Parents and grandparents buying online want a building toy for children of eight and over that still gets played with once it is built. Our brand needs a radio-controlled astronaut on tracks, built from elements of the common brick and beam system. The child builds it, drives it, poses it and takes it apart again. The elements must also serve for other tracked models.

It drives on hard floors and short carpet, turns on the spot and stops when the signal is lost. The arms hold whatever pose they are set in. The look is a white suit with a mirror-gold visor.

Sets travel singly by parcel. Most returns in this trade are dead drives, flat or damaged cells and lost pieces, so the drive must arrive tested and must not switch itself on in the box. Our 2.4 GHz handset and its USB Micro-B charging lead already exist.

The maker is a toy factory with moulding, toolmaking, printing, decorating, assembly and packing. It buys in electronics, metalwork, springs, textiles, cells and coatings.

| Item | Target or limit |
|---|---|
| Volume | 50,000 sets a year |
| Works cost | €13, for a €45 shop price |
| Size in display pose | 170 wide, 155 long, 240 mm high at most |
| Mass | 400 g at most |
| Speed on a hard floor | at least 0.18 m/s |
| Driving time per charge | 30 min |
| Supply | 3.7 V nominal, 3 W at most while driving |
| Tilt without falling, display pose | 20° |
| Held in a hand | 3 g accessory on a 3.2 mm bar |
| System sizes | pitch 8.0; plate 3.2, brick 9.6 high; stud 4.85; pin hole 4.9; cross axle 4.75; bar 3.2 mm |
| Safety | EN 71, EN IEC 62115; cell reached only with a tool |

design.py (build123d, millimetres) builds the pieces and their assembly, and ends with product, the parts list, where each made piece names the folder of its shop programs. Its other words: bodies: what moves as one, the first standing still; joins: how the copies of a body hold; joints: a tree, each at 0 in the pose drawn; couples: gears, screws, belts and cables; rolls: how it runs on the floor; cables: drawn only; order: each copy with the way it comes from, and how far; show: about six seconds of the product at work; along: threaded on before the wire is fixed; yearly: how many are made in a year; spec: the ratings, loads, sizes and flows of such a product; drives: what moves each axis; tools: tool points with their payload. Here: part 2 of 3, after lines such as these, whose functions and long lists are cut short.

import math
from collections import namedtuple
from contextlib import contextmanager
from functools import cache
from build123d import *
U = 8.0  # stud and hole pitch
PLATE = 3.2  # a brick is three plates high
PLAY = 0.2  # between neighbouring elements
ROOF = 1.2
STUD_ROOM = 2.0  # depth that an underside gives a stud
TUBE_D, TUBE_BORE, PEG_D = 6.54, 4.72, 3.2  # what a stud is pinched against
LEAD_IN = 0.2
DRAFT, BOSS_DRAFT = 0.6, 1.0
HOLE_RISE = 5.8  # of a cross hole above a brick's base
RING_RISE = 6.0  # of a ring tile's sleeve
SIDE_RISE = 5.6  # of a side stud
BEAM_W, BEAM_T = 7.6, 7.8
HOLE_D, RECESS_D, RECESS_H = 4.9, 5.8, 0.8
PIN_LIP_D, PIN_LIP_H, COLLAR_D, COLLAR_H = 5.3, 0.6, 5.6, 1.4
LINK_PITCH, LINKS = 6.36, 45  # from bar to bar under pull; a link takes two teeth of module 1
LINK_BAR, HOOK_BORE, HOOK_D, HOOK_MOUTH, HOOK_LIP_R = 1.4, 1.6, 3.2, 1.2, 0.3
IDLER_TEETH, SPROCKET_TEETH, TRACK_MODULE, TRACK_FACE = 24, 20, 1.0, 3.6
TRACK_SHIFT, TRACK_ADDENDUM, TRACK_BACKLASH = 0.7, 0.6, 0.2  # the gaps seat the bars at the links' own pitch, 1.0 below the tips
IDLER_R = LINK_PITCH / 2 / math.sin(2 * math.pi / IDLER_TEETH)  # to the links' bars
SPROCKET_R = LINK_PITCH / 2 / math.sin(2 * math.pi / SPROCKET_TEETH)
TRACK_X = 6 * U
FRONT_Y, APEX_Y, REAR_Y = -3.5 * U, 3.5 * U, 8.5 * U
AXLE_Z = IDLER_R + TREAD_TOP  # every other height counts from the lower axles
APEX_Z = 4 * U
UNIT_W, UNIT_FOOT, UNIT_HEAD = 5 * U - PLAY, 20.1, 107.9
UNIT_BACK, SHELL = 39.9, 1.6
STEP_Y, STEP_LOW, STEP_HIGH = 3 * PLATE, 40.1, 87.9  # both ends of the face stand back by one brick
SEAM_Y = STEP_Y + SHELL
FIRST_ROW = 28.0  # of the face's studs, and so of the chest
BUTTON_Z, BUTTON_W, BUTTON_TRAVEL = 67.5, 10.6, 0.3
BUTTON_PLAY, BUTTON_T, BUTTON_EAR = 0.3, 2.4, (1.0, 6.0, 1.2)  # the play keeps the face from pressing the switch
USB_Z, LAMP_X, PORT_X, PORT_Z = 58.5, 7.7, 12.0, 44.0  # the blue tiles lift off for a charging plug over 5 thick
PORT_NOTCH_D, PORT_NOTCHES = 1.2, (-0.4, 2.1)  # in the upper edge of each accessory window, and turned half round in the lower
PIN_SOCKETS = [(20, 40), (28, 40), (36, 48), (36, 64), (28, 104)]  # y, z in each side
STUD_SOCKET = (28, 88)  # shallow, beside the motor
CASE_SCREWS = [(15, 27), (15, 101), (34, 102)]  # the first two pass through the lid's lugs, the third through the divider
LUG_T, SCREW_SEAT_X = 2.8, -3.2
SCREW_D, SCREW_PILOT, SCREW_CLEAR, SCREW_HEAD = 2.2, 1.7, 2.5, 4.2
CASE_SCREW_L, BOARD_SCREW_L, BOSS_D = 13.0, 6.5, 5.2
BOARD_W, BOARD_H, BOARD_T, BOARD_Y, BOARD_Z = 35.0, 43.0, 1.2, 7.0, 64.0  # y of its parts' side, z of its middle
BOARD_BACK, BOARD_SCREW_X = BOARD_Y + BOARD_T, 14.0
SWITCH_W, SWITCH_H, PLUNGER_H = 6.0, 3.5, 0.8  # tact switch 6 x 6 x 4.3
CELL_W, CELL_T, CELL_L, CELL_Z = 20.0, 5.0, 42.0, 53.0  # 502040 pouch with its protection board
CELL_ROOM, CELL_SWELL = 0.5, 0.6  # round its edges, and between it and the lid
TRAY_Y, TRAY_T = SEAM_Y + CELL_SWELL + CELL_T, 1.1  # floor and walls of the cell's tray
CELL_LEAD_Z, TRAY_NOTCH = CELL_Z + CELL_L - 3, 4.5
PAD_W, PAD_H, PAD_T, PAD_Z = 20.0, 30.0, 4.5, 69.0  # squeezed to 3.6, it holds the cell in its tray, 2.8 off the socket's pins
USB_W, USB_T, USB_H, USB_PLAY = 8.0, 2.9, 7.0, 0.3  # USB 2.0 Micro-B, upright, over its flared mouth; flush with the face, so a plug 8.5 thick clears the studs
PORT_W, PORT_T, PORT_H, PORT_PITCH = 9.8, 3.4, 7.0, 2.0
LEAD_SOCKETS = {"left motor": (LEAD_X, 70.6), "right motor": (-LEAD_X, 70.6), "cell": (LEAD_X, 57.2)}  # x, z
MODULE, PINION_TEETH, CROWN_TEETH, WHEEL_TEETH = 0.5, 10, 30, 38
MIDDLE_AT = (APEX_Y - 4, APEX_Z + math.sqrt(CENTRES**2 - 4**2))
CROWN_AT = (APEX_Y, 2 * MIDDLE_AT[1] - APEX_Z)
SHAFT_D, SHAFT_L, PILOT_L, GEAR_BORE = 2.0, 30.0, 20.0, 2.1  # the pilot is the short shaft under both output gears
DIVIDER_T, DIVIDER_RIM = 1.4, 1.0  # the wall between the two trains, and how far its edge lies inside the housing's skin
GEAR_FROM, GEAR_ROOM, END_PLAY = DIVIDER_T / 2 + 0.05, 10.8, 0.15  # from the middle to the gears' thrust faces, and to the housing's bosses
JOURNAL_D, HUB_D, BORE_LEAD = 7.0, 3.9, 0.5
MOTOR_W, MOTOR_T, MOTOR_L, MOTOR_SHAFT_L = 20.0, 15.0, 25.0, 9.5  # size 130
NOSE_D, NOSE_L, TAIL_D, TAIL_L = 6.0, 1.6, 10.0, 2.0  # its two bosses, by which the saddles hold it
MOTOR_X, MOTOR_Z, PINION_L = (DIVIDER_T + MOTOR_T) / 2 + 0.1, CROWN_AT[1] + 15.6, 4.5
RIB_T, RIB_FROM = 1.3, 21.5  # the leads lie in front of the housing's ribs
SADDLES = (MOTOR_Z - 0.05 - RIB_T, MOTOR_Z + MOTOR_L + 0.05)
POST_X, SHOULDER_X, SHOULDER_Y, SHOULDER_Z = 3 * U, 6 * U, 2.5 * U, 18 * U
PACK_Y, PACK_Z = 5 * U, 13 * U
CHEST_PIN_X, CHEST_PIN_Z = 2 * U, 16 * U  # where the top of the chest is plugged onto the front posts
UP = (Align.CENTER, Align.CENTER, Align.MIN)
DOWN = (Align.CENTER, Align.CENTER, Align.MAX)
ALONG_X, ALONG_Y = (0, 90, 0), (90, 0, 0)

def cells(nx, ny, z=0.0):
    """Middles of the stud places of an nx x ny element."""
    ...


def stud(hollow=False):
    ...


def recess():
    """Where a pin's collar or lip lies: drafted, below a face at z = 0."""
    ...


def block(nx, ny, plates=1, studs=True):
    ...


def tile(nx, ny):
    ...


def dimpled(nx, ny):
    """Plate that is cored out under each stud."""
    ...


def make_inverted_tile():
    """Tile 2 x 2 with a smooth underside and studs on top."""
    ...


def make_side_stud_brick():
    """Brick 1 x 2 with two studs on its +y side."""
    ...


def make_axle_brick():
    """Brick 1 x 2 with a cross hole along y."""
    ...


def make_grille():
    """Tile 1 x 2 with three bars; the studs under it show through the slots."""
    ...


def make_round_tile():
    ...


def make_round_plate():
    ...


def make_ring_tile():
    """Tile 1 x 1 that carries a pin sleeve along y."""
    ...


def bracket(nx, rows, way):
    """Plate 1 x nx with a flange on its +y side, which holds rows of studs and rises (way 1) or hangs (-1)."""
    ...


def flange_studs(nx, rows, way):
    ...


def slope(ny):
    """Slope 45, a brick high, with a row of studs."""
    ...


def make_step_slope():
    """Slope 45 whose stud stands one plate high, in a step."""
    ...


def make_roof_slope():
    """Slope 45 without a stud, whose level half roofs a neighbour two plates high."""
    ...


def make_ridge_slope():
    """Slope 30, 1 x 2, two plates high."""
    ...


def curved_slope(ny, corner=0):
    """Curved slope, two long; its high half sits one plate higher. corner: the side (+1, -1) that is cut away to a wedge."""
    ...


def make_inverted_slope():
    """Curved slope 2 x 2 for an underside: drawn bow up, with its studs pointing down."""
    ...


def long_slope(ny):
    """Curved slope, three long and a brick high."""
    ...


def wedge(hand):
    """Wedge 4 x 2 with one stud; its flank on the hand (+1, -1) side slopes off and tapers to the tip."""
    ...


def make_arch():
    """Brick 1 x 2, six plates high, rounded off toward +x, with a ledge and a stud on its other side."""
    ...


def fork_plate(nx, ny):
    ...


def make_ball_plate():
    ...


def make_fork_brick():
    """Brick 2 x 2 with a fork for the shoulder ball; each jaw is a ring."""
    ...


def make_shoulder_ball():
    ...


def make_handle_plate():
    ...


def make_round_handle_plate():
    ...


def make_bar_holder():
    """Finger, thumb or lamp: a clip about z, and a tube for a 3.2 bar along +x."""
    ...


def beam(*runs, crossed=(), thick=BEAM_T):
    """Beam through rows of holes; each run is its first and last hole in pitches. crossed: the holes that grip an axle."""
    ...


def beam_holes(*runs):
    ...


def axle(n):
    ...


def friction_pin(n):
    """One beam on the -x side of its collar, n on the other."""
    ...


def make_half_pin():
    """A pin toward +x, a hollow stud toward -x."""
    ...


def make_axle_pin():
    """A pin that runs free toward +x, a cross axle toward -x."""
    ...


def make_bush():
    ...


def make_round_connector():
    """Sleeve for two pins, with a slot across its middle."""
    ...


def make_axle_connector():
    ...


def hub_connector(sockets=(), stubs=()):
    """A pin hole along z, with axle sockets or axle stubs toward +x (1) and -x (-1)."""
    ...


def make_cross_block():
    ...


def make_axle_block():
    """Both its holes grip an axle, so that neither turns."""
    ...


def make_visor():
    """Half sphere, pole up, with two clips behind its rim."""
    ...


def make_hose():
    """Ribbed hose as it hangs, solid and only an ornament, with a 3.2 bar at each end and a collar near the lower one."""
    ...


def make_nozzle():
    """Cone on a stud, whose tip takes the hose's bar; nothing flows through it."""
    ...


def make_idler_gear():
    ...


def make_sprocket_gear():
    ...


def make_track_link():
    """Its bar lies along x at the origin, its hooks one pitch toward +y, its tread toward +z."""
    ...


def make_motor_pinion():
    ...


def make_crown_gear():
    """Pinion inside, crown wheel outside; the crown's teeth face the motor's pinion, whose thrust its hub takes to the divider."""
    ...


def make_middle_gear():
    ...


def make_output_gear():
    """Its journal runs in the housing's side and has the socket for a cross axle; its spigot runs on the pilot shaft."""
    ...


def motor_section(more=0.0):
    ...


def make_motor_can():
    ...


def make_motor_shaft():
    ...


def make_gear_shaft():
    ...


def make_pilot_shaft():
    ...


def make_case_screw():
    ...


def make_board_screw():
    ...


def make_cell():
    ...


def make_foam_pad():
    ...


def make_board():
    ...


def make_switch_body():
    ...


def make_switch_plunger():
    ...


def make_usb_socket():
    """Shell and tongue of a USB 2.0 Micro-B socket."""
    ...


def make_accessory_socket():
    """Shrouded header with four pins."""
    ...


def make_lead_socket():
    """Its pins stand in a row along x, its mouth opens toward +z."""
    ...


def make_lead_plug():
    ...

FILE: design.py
def make_power_button():
    """A bar across its back lies on the switch's plunger; two ears at its ends keep it behind the face."""
    top, (ear, wide, thick) = BOARD_Y - SWITCH_H - PLUNGER_H, BUTTON_EAR
    with BuildPart() as part:
        Box(BUTTON_W, wide, top - SHELL - BUTTON_PLAY, align=UP)
        with Locations((0, 0, top - SHELL - BUTTON_PLAY)):
            with GridLocations(BUTTON_W, 1, 2, 1):
                Box(2 * ear, wide, thick, align=DOWN)
        with BuildSketch(Plane.XY.offset(top - BUTTON_T)):
            RectangleRounded(BUTTON_W, BUTTON_W, 0.6)
        extrude(amount=BUTTON_T)
        with BuildSketch(Plane.XY.offset(top)):
            Circle(3.4)
            Circle(2.9, mode=Mode.SUBTRACT)
        extrude(amount=-0.3, mode=Mode.SUBTRACT)
    return part.part


def face_plane(y):
    """Seen from the front: x to the right, height upward, depth y."""
    return Plane.XZ.offset(-y)


def unit_studs():
    """x, y and z of each stud on the drive unit's face; y is the depth at which it stands."""
    taken = {2: (-2, -1, 1, 2), 4: (-1, 0, 1), 5: (-1, 0, 1)}
    return [(c * U, 0.0 if 2 <= r <= 7 else STEP_Y, FIRST_ROW + r * U) for r in range(10) for c in range(-2, 3) if c not in taken.get(r, ())]


def make_unit_lid():
    """The drive unit's stepped face, with the posts for the board behind it."""
    middle = (STEP_LOW + STEP_HIGH) / 2
    with BuildPart() as part:
        with BuildSketch(face_plane(SEAM_Y)):
            with Locations((0, middle)):
                Rectangle(UNIT_W, UNIT_HEAD - UNIT_FOOT)
        extrude(amount=SHELL)
        with BuildSketch(face_plane(STEP_Y)):
            with Locations((0, middle)):
                Rectangle(UNIT_W, STEP_HIGH - STEP_LOW)
        extrude(amount=STEP_Y, taper=DRAFT)
        with BuildSketch(face_plane(SEAM_Y)):
            with Locations((0, middle)):
                Rectangle(UNIT_W - 2 * SHELL, STEP_HIGH - STEP_LOW - 2 * SHELL)
        extrude(amount=STEP_Y, taper=DRAFT, mode=Mode.SUBTRACT)
        for hollow in (False, True):
            with Locations(*[Location(p, ALONG_Y) for p in unit_studs() if hollow == (p[2] == FIRST_ROW + 6 * U and abs(p[0]) <= U)]):
                add(stud(hollow))
        with BuildSketch(face_plane(0)):  # rims of the two accessory sockets, each with two keys
            with Locations((-PORT_X, PORT_Z), (PORT_X, PORT_Z)):
                RectangleRounded(13, 6, 1.8)
                with Locations((-3.3, -3.1), (3.3, -3.1)):
                    Rectangle(1.4, 1.2)
        extrude(amount=1.2)
        with BuildSketch(face_plane(0)):  # dish round the charging socket
            with Locations((0, USB_Z)):
                SlotOverall(11, 6.2)
        extrude(amount=-0.6, mode=Mode.SUBTRACT)
        with BuildSketch(face_plane(-2)):
            with Locations((-PORT_X, PORT_Z), (PORT_X, PORT_Z)):
                Rectangle(PORT_W + PLAY, PORT_T + PLAY)
                with Locations(*[(way * x, way * (PORT_T + PLAY) / 2) for x in PORT_NOTCHES for way in (1, -1)]):
                    Circle(PORT_NOTCH_D / 2)
            with Locations((0, USB_Z)):
                RectangleRounded(USB_W + 2 * USB_PLAY, USB_T + 2 * USB_PLAY, 0.5)  # USB 2.0 Micro-B
            with Locations((0, BUTTON_Z)):
                RectangleRounded(BUTTON_W + 0.4, BUTTON_W + 0.4, 0.8)
            with Locations((-LAMP_X, BUTTON_Z), (LAMP_X, BUTTON_Z)):
                Rectangle(1.4, 4)
        extrude(amount=-2 - SHELL, mode=Mode.SUBTRACT)
        with BuildSketch(face_plane(SHELL)):  # posts for the board
            with Locations((-BOARD_SCREW_X, BOARD_Z), (BOARD_SCREW_X, BOARD_Z)):
                Circle(2.4)
        extrude(amount=SHELL - BOARD_Y, taper=DRAFT)
        with BuildSketch(face_plane(BOARD_BACK - BOARD_SCREW_L - 0.6)):
            with Locations((-BOARD_SCREW_X, BOARD_Z), (BOARD_SCREW_X, BOARD_Z)):
                Circle(SCREW_PILOT / 2)
        extrude(amount=-BOARD_SCREW_L, taper=-DRAFT, mode=Mode.SUBTRACT)
        for y, z in CASE_SCREWS[:2]:  # lugs between the halves' bosses
            with BuildSketch(face_plane(SEAM_Y)):
                with Locations((0, z)):
                    Rectangle(LUG_T, 5.6)
            extrude(amount=SEAM_Y - y - 2.8, taper=DRAFT)
            with Locations((0, y, z)):
                Cylinder(SCREW_CLEAR / 2, U, rotation=ALONG_X, mode=Mode.SUBTRACT)
        chamfer(part.edges().group_by(Axis.Y)[-1].filter_by(Axis.Z), BORE_LEAD)
    return part.part


def rib(y0, y1, z0, z1):
    return Pos((y0 + y1) / 2, (z0 + z1) / 2) * Face.make_rect(y1 - y0, z1 - z0)


def disc(at, d):
    return Pos(*at) * Face(Wire.make_circle(d / 2))


def divider_outline(more=0.0):
    return rib(TRAY_Y + TRAY_T - more, UNIT_BACK - DIVIDER_RIM + more, UNIT_FOOT + DIVIDER_RIM - more, UNIT_HEAD - DIVIDER_RIM + more)


@cache
def motor_bed():
    """The room of the left motor: its bosses lie in the saddles without play, and the saddles' edges lead it in."""
    with BuildPart() as bed:
        with Locations((MOTOR_X, APEX_Y, MOTOR_Z)):
            Cylinder(NOSE_D / 2, 2 * NOSE_L)
            Cylinder(TAIL_D / 2, MOTOR_L + TAIL_L, align=UP)
        extrude(Pos(MOTOR_X, APEX_Y, MOTOR_Z) * motor_section(0.1), amount=MOTOR_L)
        with BuildSketch(Plane.YZ.offset(MOTOR_X)):
            with Locations((APEX_Y, MOTOR_Z + MOTOR_L / 2)):
                Rectangle(MOTOR_W + 0.2, MOTOR_L + 2 * BORE_LEAD)
        extrude(amount=2 * BORE_LEAD, both=True, taper=25)
    return bed.part


def make_divider():
    """Wall between the two gear trains. It takes their thrust, pilots the shafts, saddles both motors and carries the cell's tray."""
    half_w, middle = CELL_W / 2 + CELL_ROOM, CELL_Z + CELL_L / 2
    with BuildPart() as part:
        extrude([Plane.YZ * divider_outline(), Plane.YZ * rib(TRAY_Y, APEX_Y, CELL_Z, CELL_Z + CELL_L)], amount=DIVIDER_T / 2)
        for z in SADDLES:
            extrude(Plane.YZ.offset(DIVIDER_T / 2) * rib(TRAY_Y + TRAY_T + 1.5, UNIT_BACK - SHELL - 1.5, z, z + RIB_T), amount=MOTOR_X - 0.1 - DIVIDER_T / 2, taper=DRAFT)
        add(motor_bed(), mode=Mode.SUBTRACT)
        extrude(Plane.YZ * rib(SEAM_Y + 0.3, TRAY_Y + TRAY_T, CELL_Z - CELL_ROOM - TRAY_T, CELL_Z + CELL_L + CELL_ROOM + TRAY_T), amount=half_w + TRAY_T, taper=DRAFT)
        for at, d in (((APEX_Y, APEX_Z), SHAFT_D), (MIDDLE_AT, SHAFT_D), (CROWN_AT, SHAFT_D), (CASE_SCREWS[2], SCREW_CLEAR)):
            extrude(Plane.YZ * disc(at, d + 0.04), amount=DIVIDER_T / 2, mode=Mode.SUBTRACT)
            extrude(Plane.YZ.offset(DIVIDER_T / 2 - LEAD_IN) * disc(at, d + 0.04), amount=LEAD_IN, taper=-45, mode=Mode.SUBTRACT)
        mirror(about=Plane.YZ)
        with BuildSketch(face_plane(TRAY_Y)):
            with Locations((0, middle)):
                RectangleRounded(2 * half_w, CELL_L + 2 * CELL_ROOM, 0.5)
        extrude(amount=CELL_T + CELL_SWELL, taper=-DRAFT, mode=Mode.SUBTRACT)
        with BuildSketch(face_plane(TRAY_Y - 0.6)):  # notch for the cell's leads
            with Locations((half_w, CELL_LEAD_Z)):
                Rectangle(4 * TRAY_T, TRAY_NOTCH)
        extrude(amount=CELL_T, taper=-DRAFT, mode=Mode.SUBTRACT)
    return part.part


def unit_half(heads):
    """Half of the drive unit's housing, drawn on the +x side. heads: it takes the screws' heads, else their threads."""
    side, inner = UNIT_W / 2, UNIT_W / 2 - SHELL
    wall, middle = Plane.YZ.offset(inner), (UNIT_FOOT + UNIT_HEAD) / 2

    def stand(faces, to):
        """Ribs or bosses that rise from the side wall to x = to."""
        return [Solid.extrude_taper(-(wall * face), (to - inner, 0, 0), BOSS_DRAFT) for face in faces]

    back = UNIT_BACK - SHELL + 0.4
    with BuildPart() as part:
        with BuildSketch(Plane.YZ):
            with Locations((SEAM_Y, middle)):
                Rectangle(UNIT_BACK - SEAM_Y, UNIT_HEAD - UNIT_FOOT, align=(Align.MIN, Align.CENTER))
        skin = extrude(amount=side, taper=DRAFT)
        with BuildSketch(Plane.YZ):
            with Locations((0, middle)):
                Rectangle(UNIT_BACK - SHELL, UNIT_HEAD - UNIT_FOOT - 2 * SHELL, align=(Align.MIN, Align.CENTER))
        extrude(amount=inner, taper=DRAFT, mode=Mode.SUBTRACT)
        add(stand([rib(RIB_FROM, back, z, z + RIB_T) for z in SADDLES], MOTOR_X + 0.1) + stand([rib(RIB_FROM, back, MOTOR_Z + 10, MOTOR_Z + 10 + RIB_T)], MOTOR_X + MOTOR_T / 2 + 0.1))
        add(motor_bed(), mode=Mode.SUBTRACT)
        tie = rib(PIN_SOCKETS[-1][0], CASE_SCREWS[-1][0], CASE_SCREWS[-1][1] - 1.6, CASE_SCREWS[-1][1] + 1.8)
        add(stand([tie, *(disc(at, BEAM_W + 0.8) for at in PIN_SOCKETS)], side - BEAM_T) + stand([disc(STUD_SOCKET, 7.4)], side - STUD_ROOM - ROOF)
            + stand([disc((APEX_Y, APEX_Z), JOURNAL_D + 3.6), disc(MIDDLE_AT, 4.8), disc(CROWN_AT, 4.8)], GEAR_ROOM))
        with BuildSketch(Plane.YZ.offset(SHAFT_L / 2 + 0.2)):
            with Locations(MIDDLE_AT, CROWN_AT):
                Circle(SHAFT_D / 2)
        extrude(amount=GEAR_ROOM - SHAFT_L / 2 - 0.2, taper=-DRAFT, mode=Mode.SUBTRACT)
        with BuildSketch(Plane.YZ.offset(GEAR_ROOM)):
            with Locations((APEX_Y, APEX_Z)):
                Circle(JOURNAL_D / 2 + 0.1)
        extrude(amount=side - GEAR_ROOM, taper=DRAFT, mode=Mode.SUBTRACT)
        for at, d in (((APEX_Y, APEX_Z), JOURNAL_D + 0.2), (MIDDLE_AT, SHAFT_D), (CROWN_AT, SHAFT_D)):  # lead-ins
            extrude(Plane.YZ.offset(GEAR_ROOM) * disc(at, d + 2 * BORE_LEAD), amount=2 * BORE_LEAD, taper=35, mode=Mode.SUBTRACT)
        with BuildSketch(Plane.YZ.offset(side - BEAM_T + RECESS_H)):  # room for the pins' lips
            with Locations(*PIN_SOCKETS):
                Circle(COLLAR_D / 2)
        extrude(amount=-side, taper=-BOSS_DRAFT, mode=Mode.SUBTRACT)
        with Locations(*[Location((side, *at), ALONG_X) for at in PIN_SOCKETS]):
            Cylinder(HOLE_D / 2, 2 * BEAM_T, mode=Mode.SUBTRACT)
            add(recess(), mode=Mode.SUBTRACT)
        with Locations((side, *STUD_SOCKET)):
            Cylinder(TUBE_BORE / 2, STUD_ROOM, rotation=ALONG_X, align=DOWN, mode=Mode.SUBTRACT)
        for k, at in enumerate(CASE_SCREWS):
            end = (LUG_T if k < 2 else DIVIDER_T) / 2
            corner = [rib(at[0] - 2, back, at[1] - 2, UNIT_HEAD - SHELL / 2)] if heads and k == 2 else []
            add(stand([disc(at, 7.0 if heads else BOSS_D), *corner], end))
            extrude(Plane.YZ.offset(end) * disc(at, SCREW_CLEAR if heads else SCREW_PILOT), amount=(-SCREW_SEAT_X if heads else CASE_SCREW_L + SCREW_SEAT_X + 0.8) - end, taper=DRAFT, mode=Mode.SUBTRACT)
            if heads:
                extrude(Plane.YZ.offset(-SCREW_SEAT_X) * disc(at, SCREW_HEAD + 0.3), amount=side, taper=-DRAFT, mode=Mode.SUBTRACT)
        extrude(Plane.YZ * divider_outline(0.1), amount=DIVIDER_T / 2, mode=Mode.SUBTRACT)  # rebate for the divider's edge, which also sets the halves in line
        add(skin, mode=Mode.INTERSECT)
    return part.part


def make_left_housing():
    return unit_half(heads=False)


def make_right_housing():
    with BuildPart() as part:
        add(unit_half(heads=True))
        mirror(about=Plane.YZ, mode=Mode.REPLACE)
    return part.part


# ================================================================ the sizes in which the kit has each family
BENT, TEE = (((0, 0), (3, 0)), ((0, 0), (0, 1))), (((-1, 0), (1, 0)), ((0, 0), (0, 2)))


def straight(n):
    return (0, 0), (n - 1, 0)


def make_plate_1x1():
    return block(1, 1)


def make_plate_1x2():
    return block(2, 1)


def make_plate_1x3():
    return block(3, 1)


def make_plate_1x4():
    return block(4, 1)


def make_plate_1x5():
    return block(5, 1)


def make_plate_1x6():
    return block(6, 1)


def make_plate_1x8():
    return block(8, 1)


def make_plate_2x2():
    return block(2, 2)


def make_plate_2x3():
    return block(3, 2)


def make_plate_2x4():
    return block(4, 2)


def make_plate_2x6():
    return block(6, 2)


def make_plate_4x4():
    return block(4, 4)


def make_plate_8x8():
    return dimpled(8, 8)


def make_brick_1x1():
    return block(1, 1, 3)


def make_brick_1x3():
    return block(3, 1, 3)


def make_brick_1x4():
    return block(4, 1, 3)


def make_brick_1x6():
    return block(6, 1, 3)


def make_tile_1x1():
    return tile(1, 1)


def make_tile_1x2():
    return tile(2, 1)


def make_tile_1x3():
    return tile(3, 1)


def make_tile_1x4():
    return tile(4, 1)


def make_tile_1x6():
    return tile(6, 1)


def make_tile_2x2():
    return tile(2, 2)


def make_tile_2x3():
    return tile(3, 2)


def make_slope_2x1():
    return slope(1)


def make_slope_2x3():
    return slope(3)


def make_curved_slope_2x1():
    return curved_slope(1)


def make_curved_slope_2x2():
    return curved_slope(2)


def make_left_collar_slope():
    return curved_slope(1, corner=1)


def make_right_collar_slope():
    return curved_slope(1, corner=-1)


def make_curved_slope_3x1():
    return long_slope(1)


def make_curved_slope_3x2():
    return long_slope(2)


def make_left_wedge():
    return wedge(1)


def make_right_wedge():
    return wedge(-1)


def make_rising_bracket_1x1():
    return bracket(1, 1, 1)


def make_hanging_bracket_1x1():
    return bracket(1, 1, -1)


def make_rising_bracket_1x2():
    return bracket(2, 1, 1)


def make_rising_bracket_2x2():
    return bracket(2, 2, 1)


def make_side_fork_plate():
    return fork_plate(2, 1)


def make_end_fork_plate():
    return fork_plate(1, 2)


def make_beam_3():
    return beam(straight(3))


def make_beam_4():
    return beam(straight(4))


def make_beam_5():
    return beam(straight(5))


def make_beam_13():
    return beam(straight(13))


def make_bent_beam():
    return beam(*BENT)


def make_tee_beam():
    return beam(*TEE)


def make_cross_beam_2():
    return beam(straight(2), crossed=[(0, 0), (1, 0)])


def make_cross_beam_3():
    return beam(straight(3), crossed=[(0, 0), (2, 0)])


def make_thin_cross_beam():
    return beam(straight(2), crossed=[(0, 0), (1, 0)], thick=BEAM_T / 2)


def make_end_connector():
    return hub_connector(sockets=(1,))


def make_through_connector():
    return hub_connector(sockets=(1, -1))


def make_axle_hub():
    return hub_connector(stubs=(1, -1))


def make_axle_2():
    return axle(2)


def make_axle_3():
    return axle(3)


def make_axle_4():
    return axle(4)


def make_axle_5():
    return axle(5)


def make_axle_6():
    return axle(6)


def make_axle_7():
    return axle(7)


def make_axle_12():
    return axle(12)


def make_pin():
    return friction_pin(1)


def make_long_pin():
    return friction_pin(2)


# ================================================================ the kit: where each element grips its neighbours
# studs and sockets: points that meet. crosses and holes: a point and a direction. rod and pin: from, to along x.
Shape = namedtuple("Shape", "make material studs sockets crosses holes rod pin", defaults=("ABS", (), (), (), (), None, None))
ACETAL, X, Y, Z, O = "acetal (POM)", (1, 0, 0), (0, 1, 0), (0, 0, 1), (0, 0, 0)


def square(make, nx, ny, plates=1, more=(), **rest):
    return Shape(make, studs=cells(nx, ny, plates * PLATE) + list(more), sockets=cells(nx, ny), **rest)


def holed(make, *runs, crossed=()):
    at = lambda keep: [((i * U, j * U, 0), Z) for i, j in beam_holes(*runs) if ((i, j) in crossed) == keep]
    return Shape(make, crosses=at(True), holes=at(False))


def stepped(ny, high=PLATE):
    return [(x, y, high if x < 0 else 0) for x, y, _ in cells(2, ny)]


SHAPES = {
    "plate 1x1": square(make_plate_1x1, 1, 1),
    "plate 1x2": square(make_plate_1x2, 2, 1),
    "plate 1x3": square(make_plate_1x3, 3, 1),
    "plate 1x4": square(make_plate_1x4, 4, 1),
    "plate 1x5": square(make_plate_1x5, 5, 1),
    "plate 1x6": square(make_plate_1x6, 6, 1),
    "plate 1x8": square(make_plate_1x8, 8, 1),
    "plate 2x2": square(make_plate_2x2, 2, 2),
    "plate 2x3": square(make_plate_2x3, 3, 2),
    "plate 2x4": square(make_plate_2x4, 4, 2),
    "plate 2x6": square(make_plate_2x6, 6, 2),
    "plate 4x4": square(make_plate_4x4, 4, 4),
    "plate 8x8": square(make_plate_8x8, 8, 8),
    "brick 1x1": square(make_brick_1x1, 1, 1, 3),
    "brick 1x3": square(make_brick_1x3, 3, 1, 3),
    "brick 1x4": square(make_brick_1x4, 4, 1, 3),
    "brick 1x6": square(make_brick_1x6, 6, 1, 3),
    "tile 1x1": Shape(make_tile_1x1, sockets=cells(1, 1)),
    "tile 1x2": Shape(make_tile_1x2, sockets=cells(2, 1)),
    "tile 1x3": Shape(make_tile_1x3, sockets=cells(3, 1)),
    "tile 1x4": Shape(make_tile_1x4, sockets=cells(4, 1)),
    "tile 1x6": Shape(make_tile_1x6, sockets=cells(6, 1)),
    "tile 2x2": Shape(make_tile_2x2, sockets=cells(2, 2)),
    "tile 2x3": Shape(make_tile_2x3, sockets=cells(3, 2)),
    "axle 2": Shape(make_axle_2, ACETAL, rod=(-2 * U / 2, 2 * U / 2)),
    "axle 3": Shape(make_axle_3, ACETAL, rod=(-3 * U / 2, 3 * U / 2)),
    "axle 4": Shape(make_axle_4, ACETAL, rod=(-4 * U / 2, 4 * U / 2)),
    "axle 5": Shape(make_axle_5, ACETAL, rod=(-5 * U / 2, 5 * U / 2)),
    "axle 6": Shape(make_axle_6, ACETAL, rod=(-6 * U / 2, 6 * U / 2)),
    "axle 7": Shape(make_axle_7, ACETAL, rod=(-7 * U / 2, 7 * U / 2)),
    "axle 12": Shape(make_axle_12, ACETAL, rod=(-12 * U / 2, 12 * U / 2)),
    "side stud brick": square(make_side_stud_brick, 2, 1, 3, [(x, U / 2, SIDE_RISE) for x in (-U / 2, U / 2)]),
    "axle brick": square(make_axle_brick, 2, 1, 3, crosses=[((0, 0, HOLE_RISE), Y)]),
    "inverted tile": Shape(make_inverted_tile, studs=cells(2, 2, PLATE)),
    "grille": Shape(make_grille, sockets=cells(2, 1)),
    "round tile": Shape(make_round_tile, "PC", sockets=[O]),
    "round plate": square(make_round_plate, 1, 1),
    "ring tile": Shape(make_ring_tile, sockets=[O], holes=[((0, 0, RING_RISE), Y)]),
    "rising bracket 1x1": square(make_rising_bracket_1x1, 1, 1, 1, flange_studs(1, 1, 1)),
    "hanging bracket 1x1": square(make_hanging_bracket_1x1, 1, 1, 1, flange_studs(1, 1, -1)),
    "rising bracket 1x2": square(make_rising_bracket_1x2, 2, 1, 1, flange_studs(2, 1, 1)),
    "rising bracket 2x2": square(make_rising_bracket_2x2, 2, 1, 1, flange_studs(2, 2, 1)),
    "slope 2x1": Shape(make_slope_2x1, studs=cells(2, 1, 3 * PLATE)[:1], sockets=cells(2, 1)),
    "slope 2x3": Shape(make_slope_2x3, studs=cells(2, 3, 3 * PLATE)[:3], sockets=cells(2, 3)),
    "step slope": Shape(make_step_slope, studs=cells(2, 1, PLATE)[:1], sockets=cells(2, 1)),
    "roof slope": Shape(make_roof_slope, sockets=stepped(1, 2 * PLATE)),
    "ridge slope": Shape(make_ridge_slope, sockets=cells(1, 2)),
    "curved slope 2x1": Shape(make_curved_slope_2x1, sockets=stepped(1)),
    "curved slope 2x2": Shape(make_curved_slope_2x2, sockets=stepped(2)),
    "left collar slope": Shape(make_left_collar_slope, sockets=stepped(1)[:1]),
    "right collar slope": Shape(make_right_collar_slope, sockets=stepped(1)[:1]),
    "inverted slope": Shape(make_inverted_slope, studs=stepped(2)),
    "curved slope 3x1": Shape(make_curved_slope_3x1, sockets=cells(3, 1)),
    "curved slope 3x2": Shape(make_curved_slope_3x2, sockets=cells(3, 2)),
    "left wedge": Shape(make_left_wedge, studs=[(-1.5 * U, -U / 2, 3 * PLATE)], sockets=[*cells(4, 2)[::2], (-1.5 * U, U / 2, 0)]),
    "right wedge": Shape(make_right_wedge, studs=[(-1.5 * U, U / 2, 3 * PLATE)], sockets=[*cells(4, 2)[1::2], (-1.5 * U, -U / 2, 0)]),
    "arch": Shape(make_arch, studs=[(-1.5 * U, 0, 5 * PLATE)], sockets=[*cells(2, 1), (-1.5 * U, 0, 4 * PLATE)]),
    "side fork plate": square(make_side_fork_plate, 2, 1),
    "end fork plate": square(make_end_fork_plate, 1, 2),
    "ball plate": square(make_ball_plate, 2, 1),
    "fork brick": square(make_fork_brick, 2, 2, 3),
    "handle plate": square(make_handle_plate, 2, 1),
    "round handle plate": square(make_round_handle_plate, 1, 1),
    "shoulder ball": Shape(make_shoulder_ball, ACETAL, crosses=[(O, Z)]),
    "bar holder": Shape(make_bar_holder),
    "visor": Shape(make_visor),
    "hose": Shape(make_hose, "TPE"),
    "nozzle": Shape(make_nozzle, sockets=[O]),
    "beam 3": holed(make_beam_3, straight(3)),
    "beam 4": holed(make_beam_4, straight(4)),
    "beam 5": holed(make_beam_5, straight(5)),
    "beam 13": holed(make_beam_13, straight(13)),
    "bent beam": holed(make_bent_beam, *BENT),
    "tee beam": holed(make_tee_beam, *TEE),
    "cross beam 2": holed(make_cross_beam_2, straight(2), crossed=[(0, 0), (1, 0)]),
    "cross beam 3": holed(make_cross_beam_3, straight(3), crossed=[(0, 0), (2, 0)]),
    "thin cross beam": holed(make_thin_cross_beam, straight(2), crossed=[(0, 0), (1, 0)]),
    "bush": Shape(make_bush, crosses=[(O, X)]),
    "round connector": Shape(make_round_connector),
    "axle connector": Shape(make_axle_connector, crosses=[((-U / 2, 0, 0), X), ((U / 2, 0, 0), X)]),
    "end connector": Shape(make_end_connector, crosses=[((U, 0, 0), X)], holes=[(O, Z)]),
    "through connector": Shape(make_through_connector, crosses=[((-U, 0, 0), X), ((U, 0, 0), X)], holes=[(O, Z)]),
    "axle hub": Shape(make_axle_hub, holes=[(O, Z)], rod=(-1.5 * U, 1.5 * U)),
    "cross block": Shape(make_cross_block, crosses=[((U, 0, 0), Y)], holes=[(O, Z)]),
    "axle block": Shape(make_axle_block, crosses=[((U, 0, 0), Y), (O, Z)]),
    "pin": Shape(make_pin, ACETAL, pin=(-U, U)),
    "long pin": Shape(make_long_pin, ACETAL, pin=(-U, 2 * U)),
    "half pin": Shape(make_half_pin, ACETAL, studs=[O], pin=(0, U)),
    "axle pin": Shape(make_axle_pin, ACETAL, rod=(-U, 0), pin=(0, U)),
    "idler gear": Shape(make_idler_gear, ACETAL, crosses=[(O, Z)]),
    "sprocket gear": Shape(make_sprocket_gear, ACETAL, crosses=[(O, Z)]),
    "track link": Shape(make_track_link, ACETAL),
    "unit lid": Shape(make_unit_lid, studs=unit_studs()),
    "left housing": Shape(make_left_housing, sockets=[(POST_X - U / 2, *STUD_SOCKET)], holes=[((2 * U, *at), X) for at in PIN_SOCKETS]),
    "right housing": Shape(make_right_housing, sockets=[(U / 2 - POST_X, *STUD_SOCKET)], holes=[((-2 * U, *at), X) for at in PIN_SOCKETS]),
    "divider": Shape(make_divider),
    "power button": Shape(make_power_button),
    "motor pinion": Shape(make_motor_pinion, ACETAL),
    "crown gear": Shape(make_crown_gear, "PA6"),
    "middle gear": Shape(make_middle_gear, ACETAL),
    "output gear": Shape(make_output_gear, "PA6", crosses=[((0, 0, 2 * U), Z)]),
    "board": Shape(make_board, "FR4"),
    "motor can": Shape(make_motor_can),
    "motor shaft": Shape(make_motor_shaft),
    "gear shaft": Shape(make_gear_shaft),
    "pilot shaft": Shape(make_pilot_shaft),
    "case screw": Shape(make_case_screw),
    "board screw": Shape(make_board_screw),
    "switch body": Shape(make_switch_body),
    "switch plunger": Shape(make_switch_plunger),
    "usb socket": Shape(make_usb_socket),
    "accessory socket": Shape(make_accessory_socket),
    "lead socket": Shape(make_lead_socket),
    "lead plug": Shape(make_lead_plug),
    "cell": Shape(make_cell),
    "foam pad": Shape(make_foam_pad),
}
SHAPES["plate 8x8"] = SHAPES["plate 8x8"]._replace(sockets=cells(8, 8) + cells(7, 7))  # its tubes take studs too
SHAPES["plate 1x2"] = SHAPES["plate 1x2"]._replace(sockets=[*cells(2, 1), O])  # its peg goes into a hollow stud

MOTOR = "brushed DC motor 130, 3.7 V 1.5 W, 11000 rpm, 3.5 mN m stalled, knurled shaft, with suppression capacitor and 0.4 A PTC"
SWITCH = "tact switch 6 x 6 x 4.3, 50 mA"
BOUGHT = {
    "Motor can": {"bought": MOTOR, "finish": "zinc steel", "material": "steel DC01", "grams": 16},
    "Motor shaft": {"bought": MOTOR, "finish": "steel", "material": "hardened shaft steel", "grams": 0.8},
    "Gear shaft": {"bought": "ISO2338 2x30"},
    "Pilot shaft": {"bought": f"ISO2338 {SHAFT_D:g}x{PILOT_L:g}"},
    "Case screw": {"bought": f"TAPPING {SCREW_D}x{CASE_SCREW_L:g}"},
    "Board screw": {"bought": f"TAPPING {SCREW_D}x{BOARD_SCREW_L:g}"},
    "Switch body": {"bought": SWITCH, "finish": "black plastic", "grams": 0.2},
    "Switch plunger": {"bought": SWITCH, "finish": "black plastic", "grams": 0.05},
    "USB socket": {"bought": "USB 2.0 Micro-B socket, upright, 1.8 A", "finish": "steel", "material": "stainless steel 304", "grams": 0.4},
    "Accessory socket": {"bought": "shrouded header, 4 pins at 2.0, 2 A", "finish": "#b9bec4 plastic", "grams": 0.3},
    "Lead socket": {"bought": "JST B2B-PH-K socket, 2 A", "finish": "white plastic", "grams": 0.2},
    "Lead plug": {"bought": "JST PHR-2 plug with crimp contacts, 2 A", "finish": "white plastic", "grams": 0.15},
    "Cell": {"bought": "lithium polymer cell 502040, 3.7 V 380 mAh 15 C, with protection board and PTC thermistor", "finish": "aluminium", "grams": 8},
    "Foam pad": {"bought": "self-adhesive foam pad 20 x 30 x 4.5, backed with insulating paper", "finish": "black foam", "material": "foam", "grams": 0.2},
}
COLOURS = {"White": "#f1f1f4 plastic", "Blue": "#1747a6 plastic", "Black": "#161618 plastic", "Grey": "#9aa2a9 plastic", "Slate": "#4a4d52 plastic",
           "Cyan": "#2cc3e6 plastic", "Gold": "gold", "Natural": "#ece6d4 plastic", "Green": "#1d6b3a plastic"}

# ================================================================ the build, in the order in which it goes together
Copy = namedtuple("Copy", "name piece shape place body")
COPIES, JOINS, JOINTS, COUPLES, DRIVES, TOOLS = [], [], [], [], [], []
steps, bodies = [[]], ["trunk"]
ROBOT = Pos(0, 0, AXLE_Z)
SIDES = {"right": -1, "left": 1}


def xyz(v):
    return [round(c, 3) + 0.0 for c in v]


def point(place, p=O):
    return (place * Pos(*p)).position


def way(place, d):
    return point(place, d) - place.position


def frame(at, x=X, z=Z):
    """A place on the robot, with the directions of an element's x and z."""
    return ROBOT * Plane(origin=at, x_dir=x, z_dir=z).location


def shape_of(piece):
    colour, _, rest = piece.partition(" ")
    return rest if colour in COLOURS else piece.lower()


def put(piece, place, come=Z, travel=6, along=False):
    """One more copy, and its step: it comes from the direction come (its own), or along with the copy before."""
    name = f"{piece}-{sum(c.piece == piece for c in COPIES) + 1}"
    COPIES.append(Copy(name, piece, SHAPES[shape_of(piece)], place, bodies[-1]))
    if along:
        steps[-1][-1]["put"].append(name)
    else:
        steps[-1].append({"put": [name], "from": xyz(way(place, come)), "travel": travel} if steps[-1] else {"put": [name]})
    return name


def lay(base, piece, x, y, level, turn=0, come=Z):
    """A studded element in a stack: x and y in pitches, level in plates."""
    return put(piece, base * Pos(x * U, y * U, level * PLATE) * Rot(0, 0, turn), come)


def slide(piece, at, x, z, come, travel=12):
    """A frame element, which comes from the direction come (the robot's)."""
    place = frame(at, x, z)
    return put(piece, place, way(place.inverse(), come), travel)


@contextmanager
def group(name, come, travel):
    """What is built aside, and then put on as one."""
    steps.append([])
    yield
    built = steps.pop()
    steps[-1] += [{"group": name, "steps": built}, {"put": ["@" + name], "from": xyz(come), "travel": travel}]


@contextmanager
def body(name):
    bodies.append(name)
    yield
    bodies.pop()


def joint(name, kind, on, place, axis, **rest):
    JOINTS.append({"name": name, "type": kind, "on": on, "moves": name, "at": xyz(place.position), "axis": xyz(way(place, axis)), **rest})


def snapped(name, kind, on, place, axis, pair, reach):
    """A joint set by hand: a fork on a ball or a clip on a bar, held by their friction."""
    joint(name, kind, on, place, axis, range=reach, holds_by=list(pair))
    JOINS.append([*pair, "snap"])


def clip_on(name, on, handle_name, handle_place, piece, angle, reach, x=0.0):
    """A bar holder on a handle; angle 0 points it straight out, and a positive angle toward the studs."""
    place = handle_place * Pos(x, U, PLATE / 2) * Rot(angle, 0, 0) * Plane(origin=O, x_dir=Y, z_dir=X).location
    with body(name):
        holder = put(piece, place, X)
    snapped(name, "hinge", on, place, Z, (holder, handle_name), [reach[0] - angle, reach[1] - angle])


def place_of(name):
    return next(c.place for c in COPIES if c.name == name)


# ---------------------------------------------------------------- the chain's way round its three gears
WHEELS = [(FRONT_Y, 0.0, IDLER_R), (REAR_Y, 0.0, IDLER_R), (APEX_Y, APEX_Z, SPROCKET_R)]


def chain_way():
    """Arcs and straights, counter-clockwise in y, z: (length, the point at a length along it)."""
    normals = [math.atan2(b[1] - a[1], b[0] - a[0]) - math.acos((a[2] - b[2]) / math.dist(a[:2], b[:2])) for a, b in zip(WHEELS, WHEELS[1:] + WHEELS[:1])]
    on = lambda wheel, a: (wheel[0] + wheel[2] * math.cos(a), wheel[1] + wheel[2] * math.sin(a))
    legs = []
    for k, normal in enumerate(normals):
        wheel = WHEELS[(k + 1) % 3]
        a, b = on(WHEELS[k], normal), on(wheel, normal)
        legs.append((math.dist(a, b), lambda s, a=a, b=b: tuple(p + (q - p) * s / math.dist(a, b) for p, q in zip(a, b))))
        legs.append(((normals[(k + 1) % 3] - normal) % (2 * math.pi) * wheel[2], lambda s, wheel=wheel, normal=normal: on(wheel, normal + s / wheel[2])))
    return legs


def chain_bars():
    """The links' bars at even chords along the way; the play in the hooks takes up what is left over."""
    legs = chain_way()
    total = sum(length for length, _ in legs)

    def at(s):
        s %= total
        for length, leg in legs:
            if s <= length:
                return leg(s)
            s -= length

    chord = LINK_PITCH
    for _ in range(6):
        run = [0.0]
        for _ in range(LINKS):
            s = run[-1] + chord
            for _ in range(4):
                s += chord - math.dist(at(run[-1]), at(s))
            run.append(s)
        chord += (total - run[-1]) / LINKS
    return [at(s) for s in run[:-1]]


BARS = chain_bars()

def chain_phase(wheel, count):
    """Angle of a tooth of this gear when the bars lie in its gaps."""
    angles = sorted(math.degrees(math.atan2(z - wheel[1], y - wheel[0])) for y, z in BARS if math.dist((y, z), wheel[:2]) < wheel[2] + 0.01)
    return angles[len(angles) // 2] + 180 / count


def meshed(phase, count, at, other_count, other_at):
    """Angle of a tooth of the other gear."""
    line = math.degrees(math.atan2(other_at[1] - at[1], other_at[0] - at[0]))
    return line + 180 + 180 / other_count - (phase - line) * count / other_count


def wheel_frame(x, at, angle, s):
    return frame((x, *at), (0, math.cos(math.radians(angle)), math.sin(math.radians(angle))), (s, 0, 0))


SPROCKET_PHASE = chain_phase(WHEELS[2], SPROCKET_TEETH)
MIDDLE_PHASE = meshed(SPROCKET_PHASE, WHEEL_TEETH, (APEX_Y, APEX_Z), PINION_TEETH, MIDDLE_AT)
CROWN_PHASE = meshed(MIDDLE_PHASE, WHEEL_TEETH, MIDDLE_AT, PINION_TEETH, CROWN_AT)
MOTOR_PHASE = math.radians((CROWN_PHASE + 180 / CROWN_TEETH - 90) * CROWN_TEETH / PINION_TEETH)
GEARS = {side: {} for side in SIDES}


# ---------------------------------------------------------------- drive unit, put together at the factory
def build_motor(side):
    s, made = SIDES[side], GEARS[side]
    place = frame((s * MOTOR_X, APEX_Y, MOTOR_Z), (s, 0, 0), (0, 0, -1))
    rotor = frame((s * MOTOR_X, APEX_Y, MOTOR_Z), (-s * math.cos(MOTOR_PHASE), -math.sin(MOTOR_PHASE), 0), (0, 0, -1))
    with group(f"{side} motor", X, 25):
        made["can"] = put("Motor can", place)
        with body(f"{side} motor"):
            made["rotor"] = put("Motor shaft", rotor, along=True)
            made["pinion"] = put("Natural motor pinion", rotor * Pos(0, 0, MOTOR_SHAFT_L - PINION_L))
    JOINS.append([made["pinion"], made["rotor"], "press"])


def build_gear(side, kind):
    at, phase, name = {"output": ((APEX_Y, APEX_Z), SPROCKET_PHASE, "track"), "middle": (MIDDLE_AT, MIDDLE_PHASE, "middle gear"), "crown": (CROWN_AT, CROWN_PHASE, "crown gear")}[kind]
    s = SIDES[side]
    with body(f"{side} {name}"):
        GEARS[side][kind] = put(f"Natural {kind} gear", wheel_frame(0, at, phase, s), (0, 0, s), 30)


def build_drive_unit():
    put("Grey right housing", ROBOT)
    for at in (MIDDLE_AT, CROWN_AT):
        put("Gear shaft", frame((-SHAFT_L / 2, *at), Y, X), travel=20)
    build_gear("right", "output")
    put("Pilot shaft", frame((-PILOT_L / 2, APEX_Y, APEX_Z), Y, X), travel=20)
    build_motor("right")
    for kind in ("crown", "middle"):
        build_gear("right", kind)
    put("Grey divider", ROBOT, X, 30)
    for kind in ("middle", "crown", "output"):
        build_gear("left", kind)
    build_motor("left")
    put("Grey left housing", ROBOT, X, 25)
    case_screw = lambda at: put("Case screw", frame((SCREW_SEAT_X, *at), Y, (-1, 0, 0)), travel=30)
    case_screw(CASE_SCREWS[2])
    put("Cell", ROBOT * Pos(0, TRAY_Y - CELL_T, CELL_Z), (0, -1, 0), 10)
    facing = lambda y, z, x=0: frame((x, y, z), X, (0, -1, 0))
    sockets = [frame((x, BOARD_BACK, z), (0, 0, math.copysign(1, x)), Y) for x, z in LEAD_SOCKETS.values()]
    with group("lid", (0, -1, 0), 15):
        put("Grey unit lid", ROBOT)
        with body("power button"):
            put("Grey power button", facing(BOARD_Y - SWITCH_H - PLUNGER_H, BUTTON_Z), (0, 0, -1), 15)
        with group("board", Y, 15):
            board = put("Green board", facing(BOARD_BACK, BOARD_Z))
            switch = put("Switch body", facing(BOARD_Y, BUTTON_Z))
            with body("power button"):
                put("Switch plunger", facing(BOARD_Y, BUTTON_Z), along=True)
            soldered = [switch, put("USB socket", facing(BOARD_Y, USB_Z)), *(put("Accessory socket", facing(BOARD_Y, PORT_Z, x)) for x in (-PORT_X, PORT_X))]
            soldered += [put("Lead socket", place) for place in sockets]
        for x in (-BOARD_SCREW_X, BOARD_SCREW_X):
            put("Board screw", frame((x, BOARD_BACK, BOARD_Z), X, Y), travel=10)
        pad = put("Foam pad", ROBOT * Pos(0, BOARD_BACK, PAD_Z), Y)
        # The finished lid lies face down beside the shut gearbox, and the leads reach it out of the open front; the cell is plugged last.
        for place, socket in zip(sockets, soldered[-len(sockets):]):
            JOINS.append([put("Lead plug", place, travel=10), socket, "press"])  # its contacts and a small latch hold it
    for at in CASE_SCREWS[:2]:
        case_screw(at)
    JOINS.extend([*([part, board, "solder"] for part in soldered), [pad, board, "glue"]])
    joint("power button", "slide", "trunk", facing(0, BUTTON_Z), (0, 0, -1), range=[0, BUTTON_TRAVEL])
    for side, s in SIDES.items():
        made = GEARS[side]
        for name, at in (("track", (APEX_Y, APEX_Z)), ("middle gear", MIDDLE_AT), ("crown gear", CROWN_AT)):
            joint(f"{side} {name}", "hinge", "trunk", frame((s * U, *at)), X)
        joint(f"{side} motor", "hinge", "trunk", frame((s * MOTOR_X, APEX_Y, MOTOR_Z)), Z)
        COUPLES.extend([
            {"follows": f"{side} middle gear", "drive": f"{side} track", "ratio": -WHEEL_TEETH / PINION_TEETH, "between": [made["middle"], made["output"]]},
            {"follows": f"{side} crown gear", "drive": f"{side} middle gear", "ratio": -WHEEL_TEETH / PINION_TEETH, "between": [made["crown"], made["middle"]]},
            {"follows": f"{side} motor", "drive": f"{side} crown gear", "ratio": s * CROWN_TEETH / PINION_TEETH, "between": [made["pinion"], made["crown"]]}])
        # 3.5 mN m stalled x 43.3 x 0.65 efficiency; 11000 rpm free / 43.3, less a fifth under load
        DRIVES.append({"joint": f"{side} track", "by": [made["can"], made["rotor"]], "rated": 0.025, "peak": 0.098, "speed": 1220})


# ---------------------------------------------------------------- posts, base and shoulder yoke
def build_posts(s):
    side, out, x, down = "left" if s > 0 else "right", (s, 0, 0), s * POST_X, (0, 0, -1)
    for at in PIN_SOCKETS:
        slide("Black pin", (s * 2.5 * U, *at), X, Z, out)
    slide("Black half pin", (s * 2.5 * U, *STUD_SOCKET), out, Z, out)
    slide("White bent beam", (x, APEX_Y, 5 * U), down, (-1, 0, 0), out)
    stack = lambda piece, y, z, hole=X, come=Z, travel=12: slide(piece, (x, y * U, z * U), Z, hole, come, travel)
    across = lambda y, z, to, piece="White cross block": slide(piece, (x + to[0] * U, (y + to[1]) * U, z * U), (-to[0], -to[1], 0), (to[1], -to[0], 0), Z, 45)
    with group(f"{side} rear post", out, 30):
        stack("Black end connector", 4.5, 0)
        stack("Black axle 5", 4.5, 3)
        stack("Black bush", 4.5, 2, travel=34)
        stack("Black round connector", 4.5, 3.5, travel=26)
        stack("White through connector", 4.5, 6)
        stack("White axle hub", 4.5, 8)
        stack("White axle connector", 4.5, 9.5)
        stack("Black axle 3", 4.5, 11)
        across(4.5, 11, (0, -1))
        stack("White through connector", 4.5, 13, Y)
        stack("Black axle 4", 4.5, 15.5)
        for z in (15, 16):
            stack("White bush", 4.5, z, Y, travel=26)
        across(4.5, 17, (s, 0), "White axle block")  # keys the yoke's lower axle, so that the links on it stand upright
        slide("White half pin", (x, PACK_Y, PACK_Z), (0, -1, 0), Z, Y)
    with group(f"{side} front post", out, 30):
        stack("Black end connector", 1.5, 0)
        stack("Black axle 2", 1.5, 1.5)
        stack("Black axle connector", 1.5, 2.5)
        stack("Black axle 7", 1.5, 6)
        stack("White bush", 1.5, 4, travel=50)
        for z in (5.5, 7.5):
            stack("White round connector", 1.5, z, (1, s, 0), travel=42)
        slide("White cross beam 2", (x, 1.5 * U, 9 * U), Y, Z, Z)
        stack("Black axle 2", 2.5, 9.5)
        stack("White through connector", 2.5, 11, Y)
        stack("Black axle 6", 2.5, 14.5)
        across(2.5, 13, (0, 1))
        for z in (14, 15):
            stack("White bush", 2.5, z, Y, travel=34)
        across(2.5, CHEST_PIN_Z / U, (-s, 0))
        slide("White half pin", (s * CHEST_PIN_X, 2 * U, CHEST_PIN_Z), Y, Z, (0, -1, 0))
        across(2.5, 17, (s, 0), "White axle block")


def build_base():
    with group("base", X, 80):
        slide("Black beam 5", (0, 0.5 * U, 0), Y, X, X)
        slide("Black axle 3", (0, 0.5 * U, 0), X, Z, X, 20)
        for y in (1.5 * U, 4.5 * U):
            slide("Black axle 12", (0, y, 0), X, Z, X, 56)
        for s in (-1, 1):
            out = (s, 0, 0)
            slide("Black axle connector", (s * 1.5 * U, 0.5 * U, 0), X, Z, out)
            for y in (1.5 * U, 4.5 * U):
                slide("Black round connector", (s * 1.5 * U, y, 0), X, Z, out, 48)


def build_yoke():
    with group("yoke", Z, 20):
        slide("Black axle 7", (0, SHOULDER_Y, SHOULDER_Z), X, Z, X)
        for s in (-1, 1):
            out = (s, 0, 0)
            for x in (0.5 * U, 1.5 * U):
                slide("Slate axle brick", (s * x, SHOULDER_Y, SHOULDER_Z - HOLE_RISE), Y, Z, out, 30)
            slide("White through connector", (s * 4 * U, SHOULDER_Y, SHOULDER_Z), X, Y, out)
            slide("Black axle 2", (s * 5.5 * U, SHOULDER_Y, SHOULDER_Z), X, Z, out)
            slide("Grey shoulder ball", (s * SHOULDER_X, SHOULDER_Y, SHOULDER_Z), Y, X, out)
    for s in (-1, 1):
        x, front, down = s * 4 * U, (0, -1, 0), (0, 0, -1)
        slide("White cross beam 2", (x, 3.5 * U, SHOULDER_Z), down, Y, Z, 20)
        for z in (SHOULDER_Z, SHOULDER_Z - U):
            slide("Black axle 4", (x, 2.5 * U, z), Y, Z, front, 34)
        slide("White thin cross beam", (x, 1.75 * U, SHOULDER_Z), down, Y, front, 14)
        slide("White cross beam 2", (x, U, SHOULDER_Z), down, Y, front)


# ---------------------------------------------------------------- track frames and tracks
def build_track(side):
    s = SIDES[side]
    out, down, made = (s, 0, 0), (0, 0, -1), GEARS[side]
    on = lambda piece, x, y, z, along=X, hole=Z, travel=12: slide(piece, (s * x * U, y * U, z * U), along, hole, out, travel)
    on("Black axle 2", 2.5, 0.5, 0, travel=20)
    on("Black cross beam 2", 3, -0.5, 0, Y, X)
    on("Black axle 4", 4.5, -0.5, 0)
    on("Black pin", 3.5, 3.5, 2)
    on("Black long pin", 3.5, 3.5, 3, out)
    on("Black beam 3", 4, 3.5, 4, down, X, 20)
    for y in (-0.5, 1.5):
        on("Black bush", 4, y, 0, travel=26)
    on("Black cross beam 2", 4, 3.5, 0, Y, X, 26)
    on("Black axle 3", 5, 3.5, 0)
    on("Black beam 4", 5, 3.5, 4, down, X)
    on("Black beam 13", 5, FRONT_Y / U, 0, Y, X, 20)
    for y, z in ((2.5, 0), (3.5, 1), (3.5, 2)):
        on("Black pin", 5.5, y, z)
    on("Black tee beam", 6, 3.5, 0, Y, X)
    on("Black cross beam 3", 6, -0.5, 0, Y, X)
    with body(f"{side} track"):
        put("Black axle 5", wheel_frame(s * 4 * U, (APEX_Y, APEX_Z), SPROCKET_PHASE, s) * Rot(0, -90, 0), X, 42)
        sprocket = put("Black sprocket gear", wheel_frame(s * TRACK_X, (APEX_Y, APEX_Z), SPROCKET_PHASE, s), travel=10)
    idlers = {}
    for end, wheel in zip(("front", "rear"), WHEELS):
        name, place = f"idler {side} {end}", wheel_frame(s * TRACK_X, wheel[:2], chain_phase(wheel, IDLER_TEETH), s)
        with body(name):
            put("Grey axle pin", place * Pos(0, 0, -U / 2) * Rot(0, 90, 0), (-1, 0, 0), 10)
            idlers[name] = put("Black idler gear", place, travel=10)
        joint(name, "hinge", "trunk", frame((s * TRACK_X, *wheel[:2])), X)
    pairs = list(zip(BARS, BARS[1:] + BARS[:1]))[::-1]
    links = [put("Black track link", frame((s * TRACK_X, *a), (-1, 0, 0), (0, b[1] - a[1], a[0] - b[0]))) for a, b in pairs]
    JOINS.extend([a, b, "snap"] for a, b in zip(links, links[1:] + links[:1]))
    reach = lambda count: TRACK_MODULE * (count / 2 + TRACK_SHIFT + TRACK_ADDENDUM) + LINK_BAR / 2
    in_mesh = lambda gear, count: [link for link in links if (place_of(link).position - place_of(gear).position).length < reach(count)]
    for name, idler in idlers.items():
        for link in in_mesh(idler, IDLER_TEETH) + in_mesh(sprocket, SPROCKET_TEETH):
            COUPLES.append({"follows": name, "drive": f"{side} track", "ratio": SPROCKET_TEETH / IDLER_TEETH, "between": [idler, sprocket], "belt": link})
    made["idlers"] = idlers


# ---------------------------------------------------------------- chest and pack: columns from the middle, rows from the unit's lowest studs
def build_chest():
    chest = frame((0, 0, FIRST_ROW), X, (0, -1, 0))
    on = lambda *where: lay(chest, *where)
    for piece, x in (("White slope 2x1", -2), ("White slope 2x3", 0), ("White slope 2x1", 2)):
        on(piece, x, 0.5, -3, -90)
    on("Blue tile 1x3", -1, 3, 0)
    on("Blue tile 1x2", 1.5, 3, 0)
    for level, s in ((-3, 1), (-2, -1)):  # fills the upper step
        on("White plate 2x3", -s, 8.5, level)
        on("White plate 2x2", 1.5 * s, 8.5, level)
    on("White plate 1x3", -1, 8, -1)
    on("White plate 1x2", 1.5, 8, -1)
    column, row = CHEST_PIN_X / U, (CHEST_PIN_Z - FIRST_ROW) / U
    for level in (-5, -4, -3):  # a pier on each post's half pin, and a bridge over both, carry the top of the chest
        for s in (-1, 1):
            on("White plate 1x2", s * column, row, level, 90)
    for half in (-0.5, 0.5):
        on("White plate 1x5", 0, row + half, -2)
    on("White plate 2x6", -0.5, 11.5, -1, 90)
    on("White plate 1x6", 1, 11.5, -1, 90)
    for s in (-1, 1):
        on("White plate 2x4", 2.5 * s, 10.5, -1, 90)
        on("White plate 1x2", 2.5 * s, 13, -1)
    on("White curved slope 3x2", -0.5, 8, 0, -90)
    on("White curved slope 3x1", 1, 8, 0, -90)
    for side, s in SIDES.items():
        on(f"White {side} wedge", 2.5 * s, 7.5, 0, -90)
        on("White step slope", 2.5 * s, 10, 0, 90 - 90 * s)
        on("White plate 2x3", 2.5 * s, 12, 0, 90)
    on("White plate 1x3", 0, 10, 0)
    on("White plate 2x3", -0.5, 12, 0, 90)
    on("White plate 1x3", 1, 12, 0, 90)
    for row, level, s in ((14, 0, 1), (14, 1, -1), (10, 1, 1)):
        colour = "Blue" if row == 14 else "White"
        on(f"{colour} plate 1x3", -s, row, level)
        on(f"{colour} plate 1x2", 1.5 * s, row, level)
    on("White plate 1x3", 0, 12, 1, 90)
    for side, s in SIDES.items():
        on("White plate 2x3", 1.5 * s, 12, 1, 90)
        on("Grey grille", 1.5 * s, 10, 2)
        on("Blue curved slope 2x1", 2.5 * s, 11, 1, 90 - 90 * s)
        on("White curved slope 2x2", 2.5 * s, 12.5, 1, 90 - 90 * s)
        on(f"Blue {side} collar slope", 2.5 * s, 14, 1, 90 - 90 * s)
    on("White tile 1x1", 0, 10, 2)
    on("Blue tile 1x3", 0, 14, 2)
    on("White plate 2x3", -0.5, 12, 2, 90)
    on("White plate 1x3", 1, 12, 2, 90)
    on("White plate 2x2", -0.5, 12.5, 3)  # control panel, with the hose's stud on its side
    on("White plate 1x1", 0, 11, 3)
    bracket = on("White rising bracket 1x1", -1, 11, 3, 90)
    on("White tile 2x3", -0.5, 12, 4, 90)
    on("White ring tile", 1, 11, 3)  # canister
    on("White ring tile", 1, 12, 3)
    put("Blue half pin", chest * Pos(U, 12.5 * U, 3 * PLATE + RING_RISE) * Rot(0, 0, -90), (-1, 0, 0), 10)
    inlet = slide("White half pin", (-POST_X, 2 * U, 11 * U), Y, Z, (0, -1, 0))
    nozzle = put("Black nozzle", on_flange(bracket, 1, 1, 1))
    hose = put("Black hose", ROBOT, (-1, -1, 0), 20)
    JOINS.extend([[hose, nozzle, "press"], [hose, inlet, "press"]])


def on_flange(name, nx, rows, rise):
    """The base of a stack on a bracket's flange."""
    studs = flange_studs(nx, rows, rise)
    return place_of(name) * Location([sum(c) / len(studs) for c in zip(*studs)], (-90, 0, 0))


def build_pack():
    pack = frame((0, PACK_Y, PACK_Z), X, Y)
    lay(pack, "White plate 8x8", 0, 0, 0)
    for s in (-1, 1):  # a rim of tiles
        lay(pack, "White tile 1x6", 0, 3.5 * s, 1)
        for y in (-2, 2):
            lay(pack, "White tile 1x4", 3.5 * s, y, 1, 90)
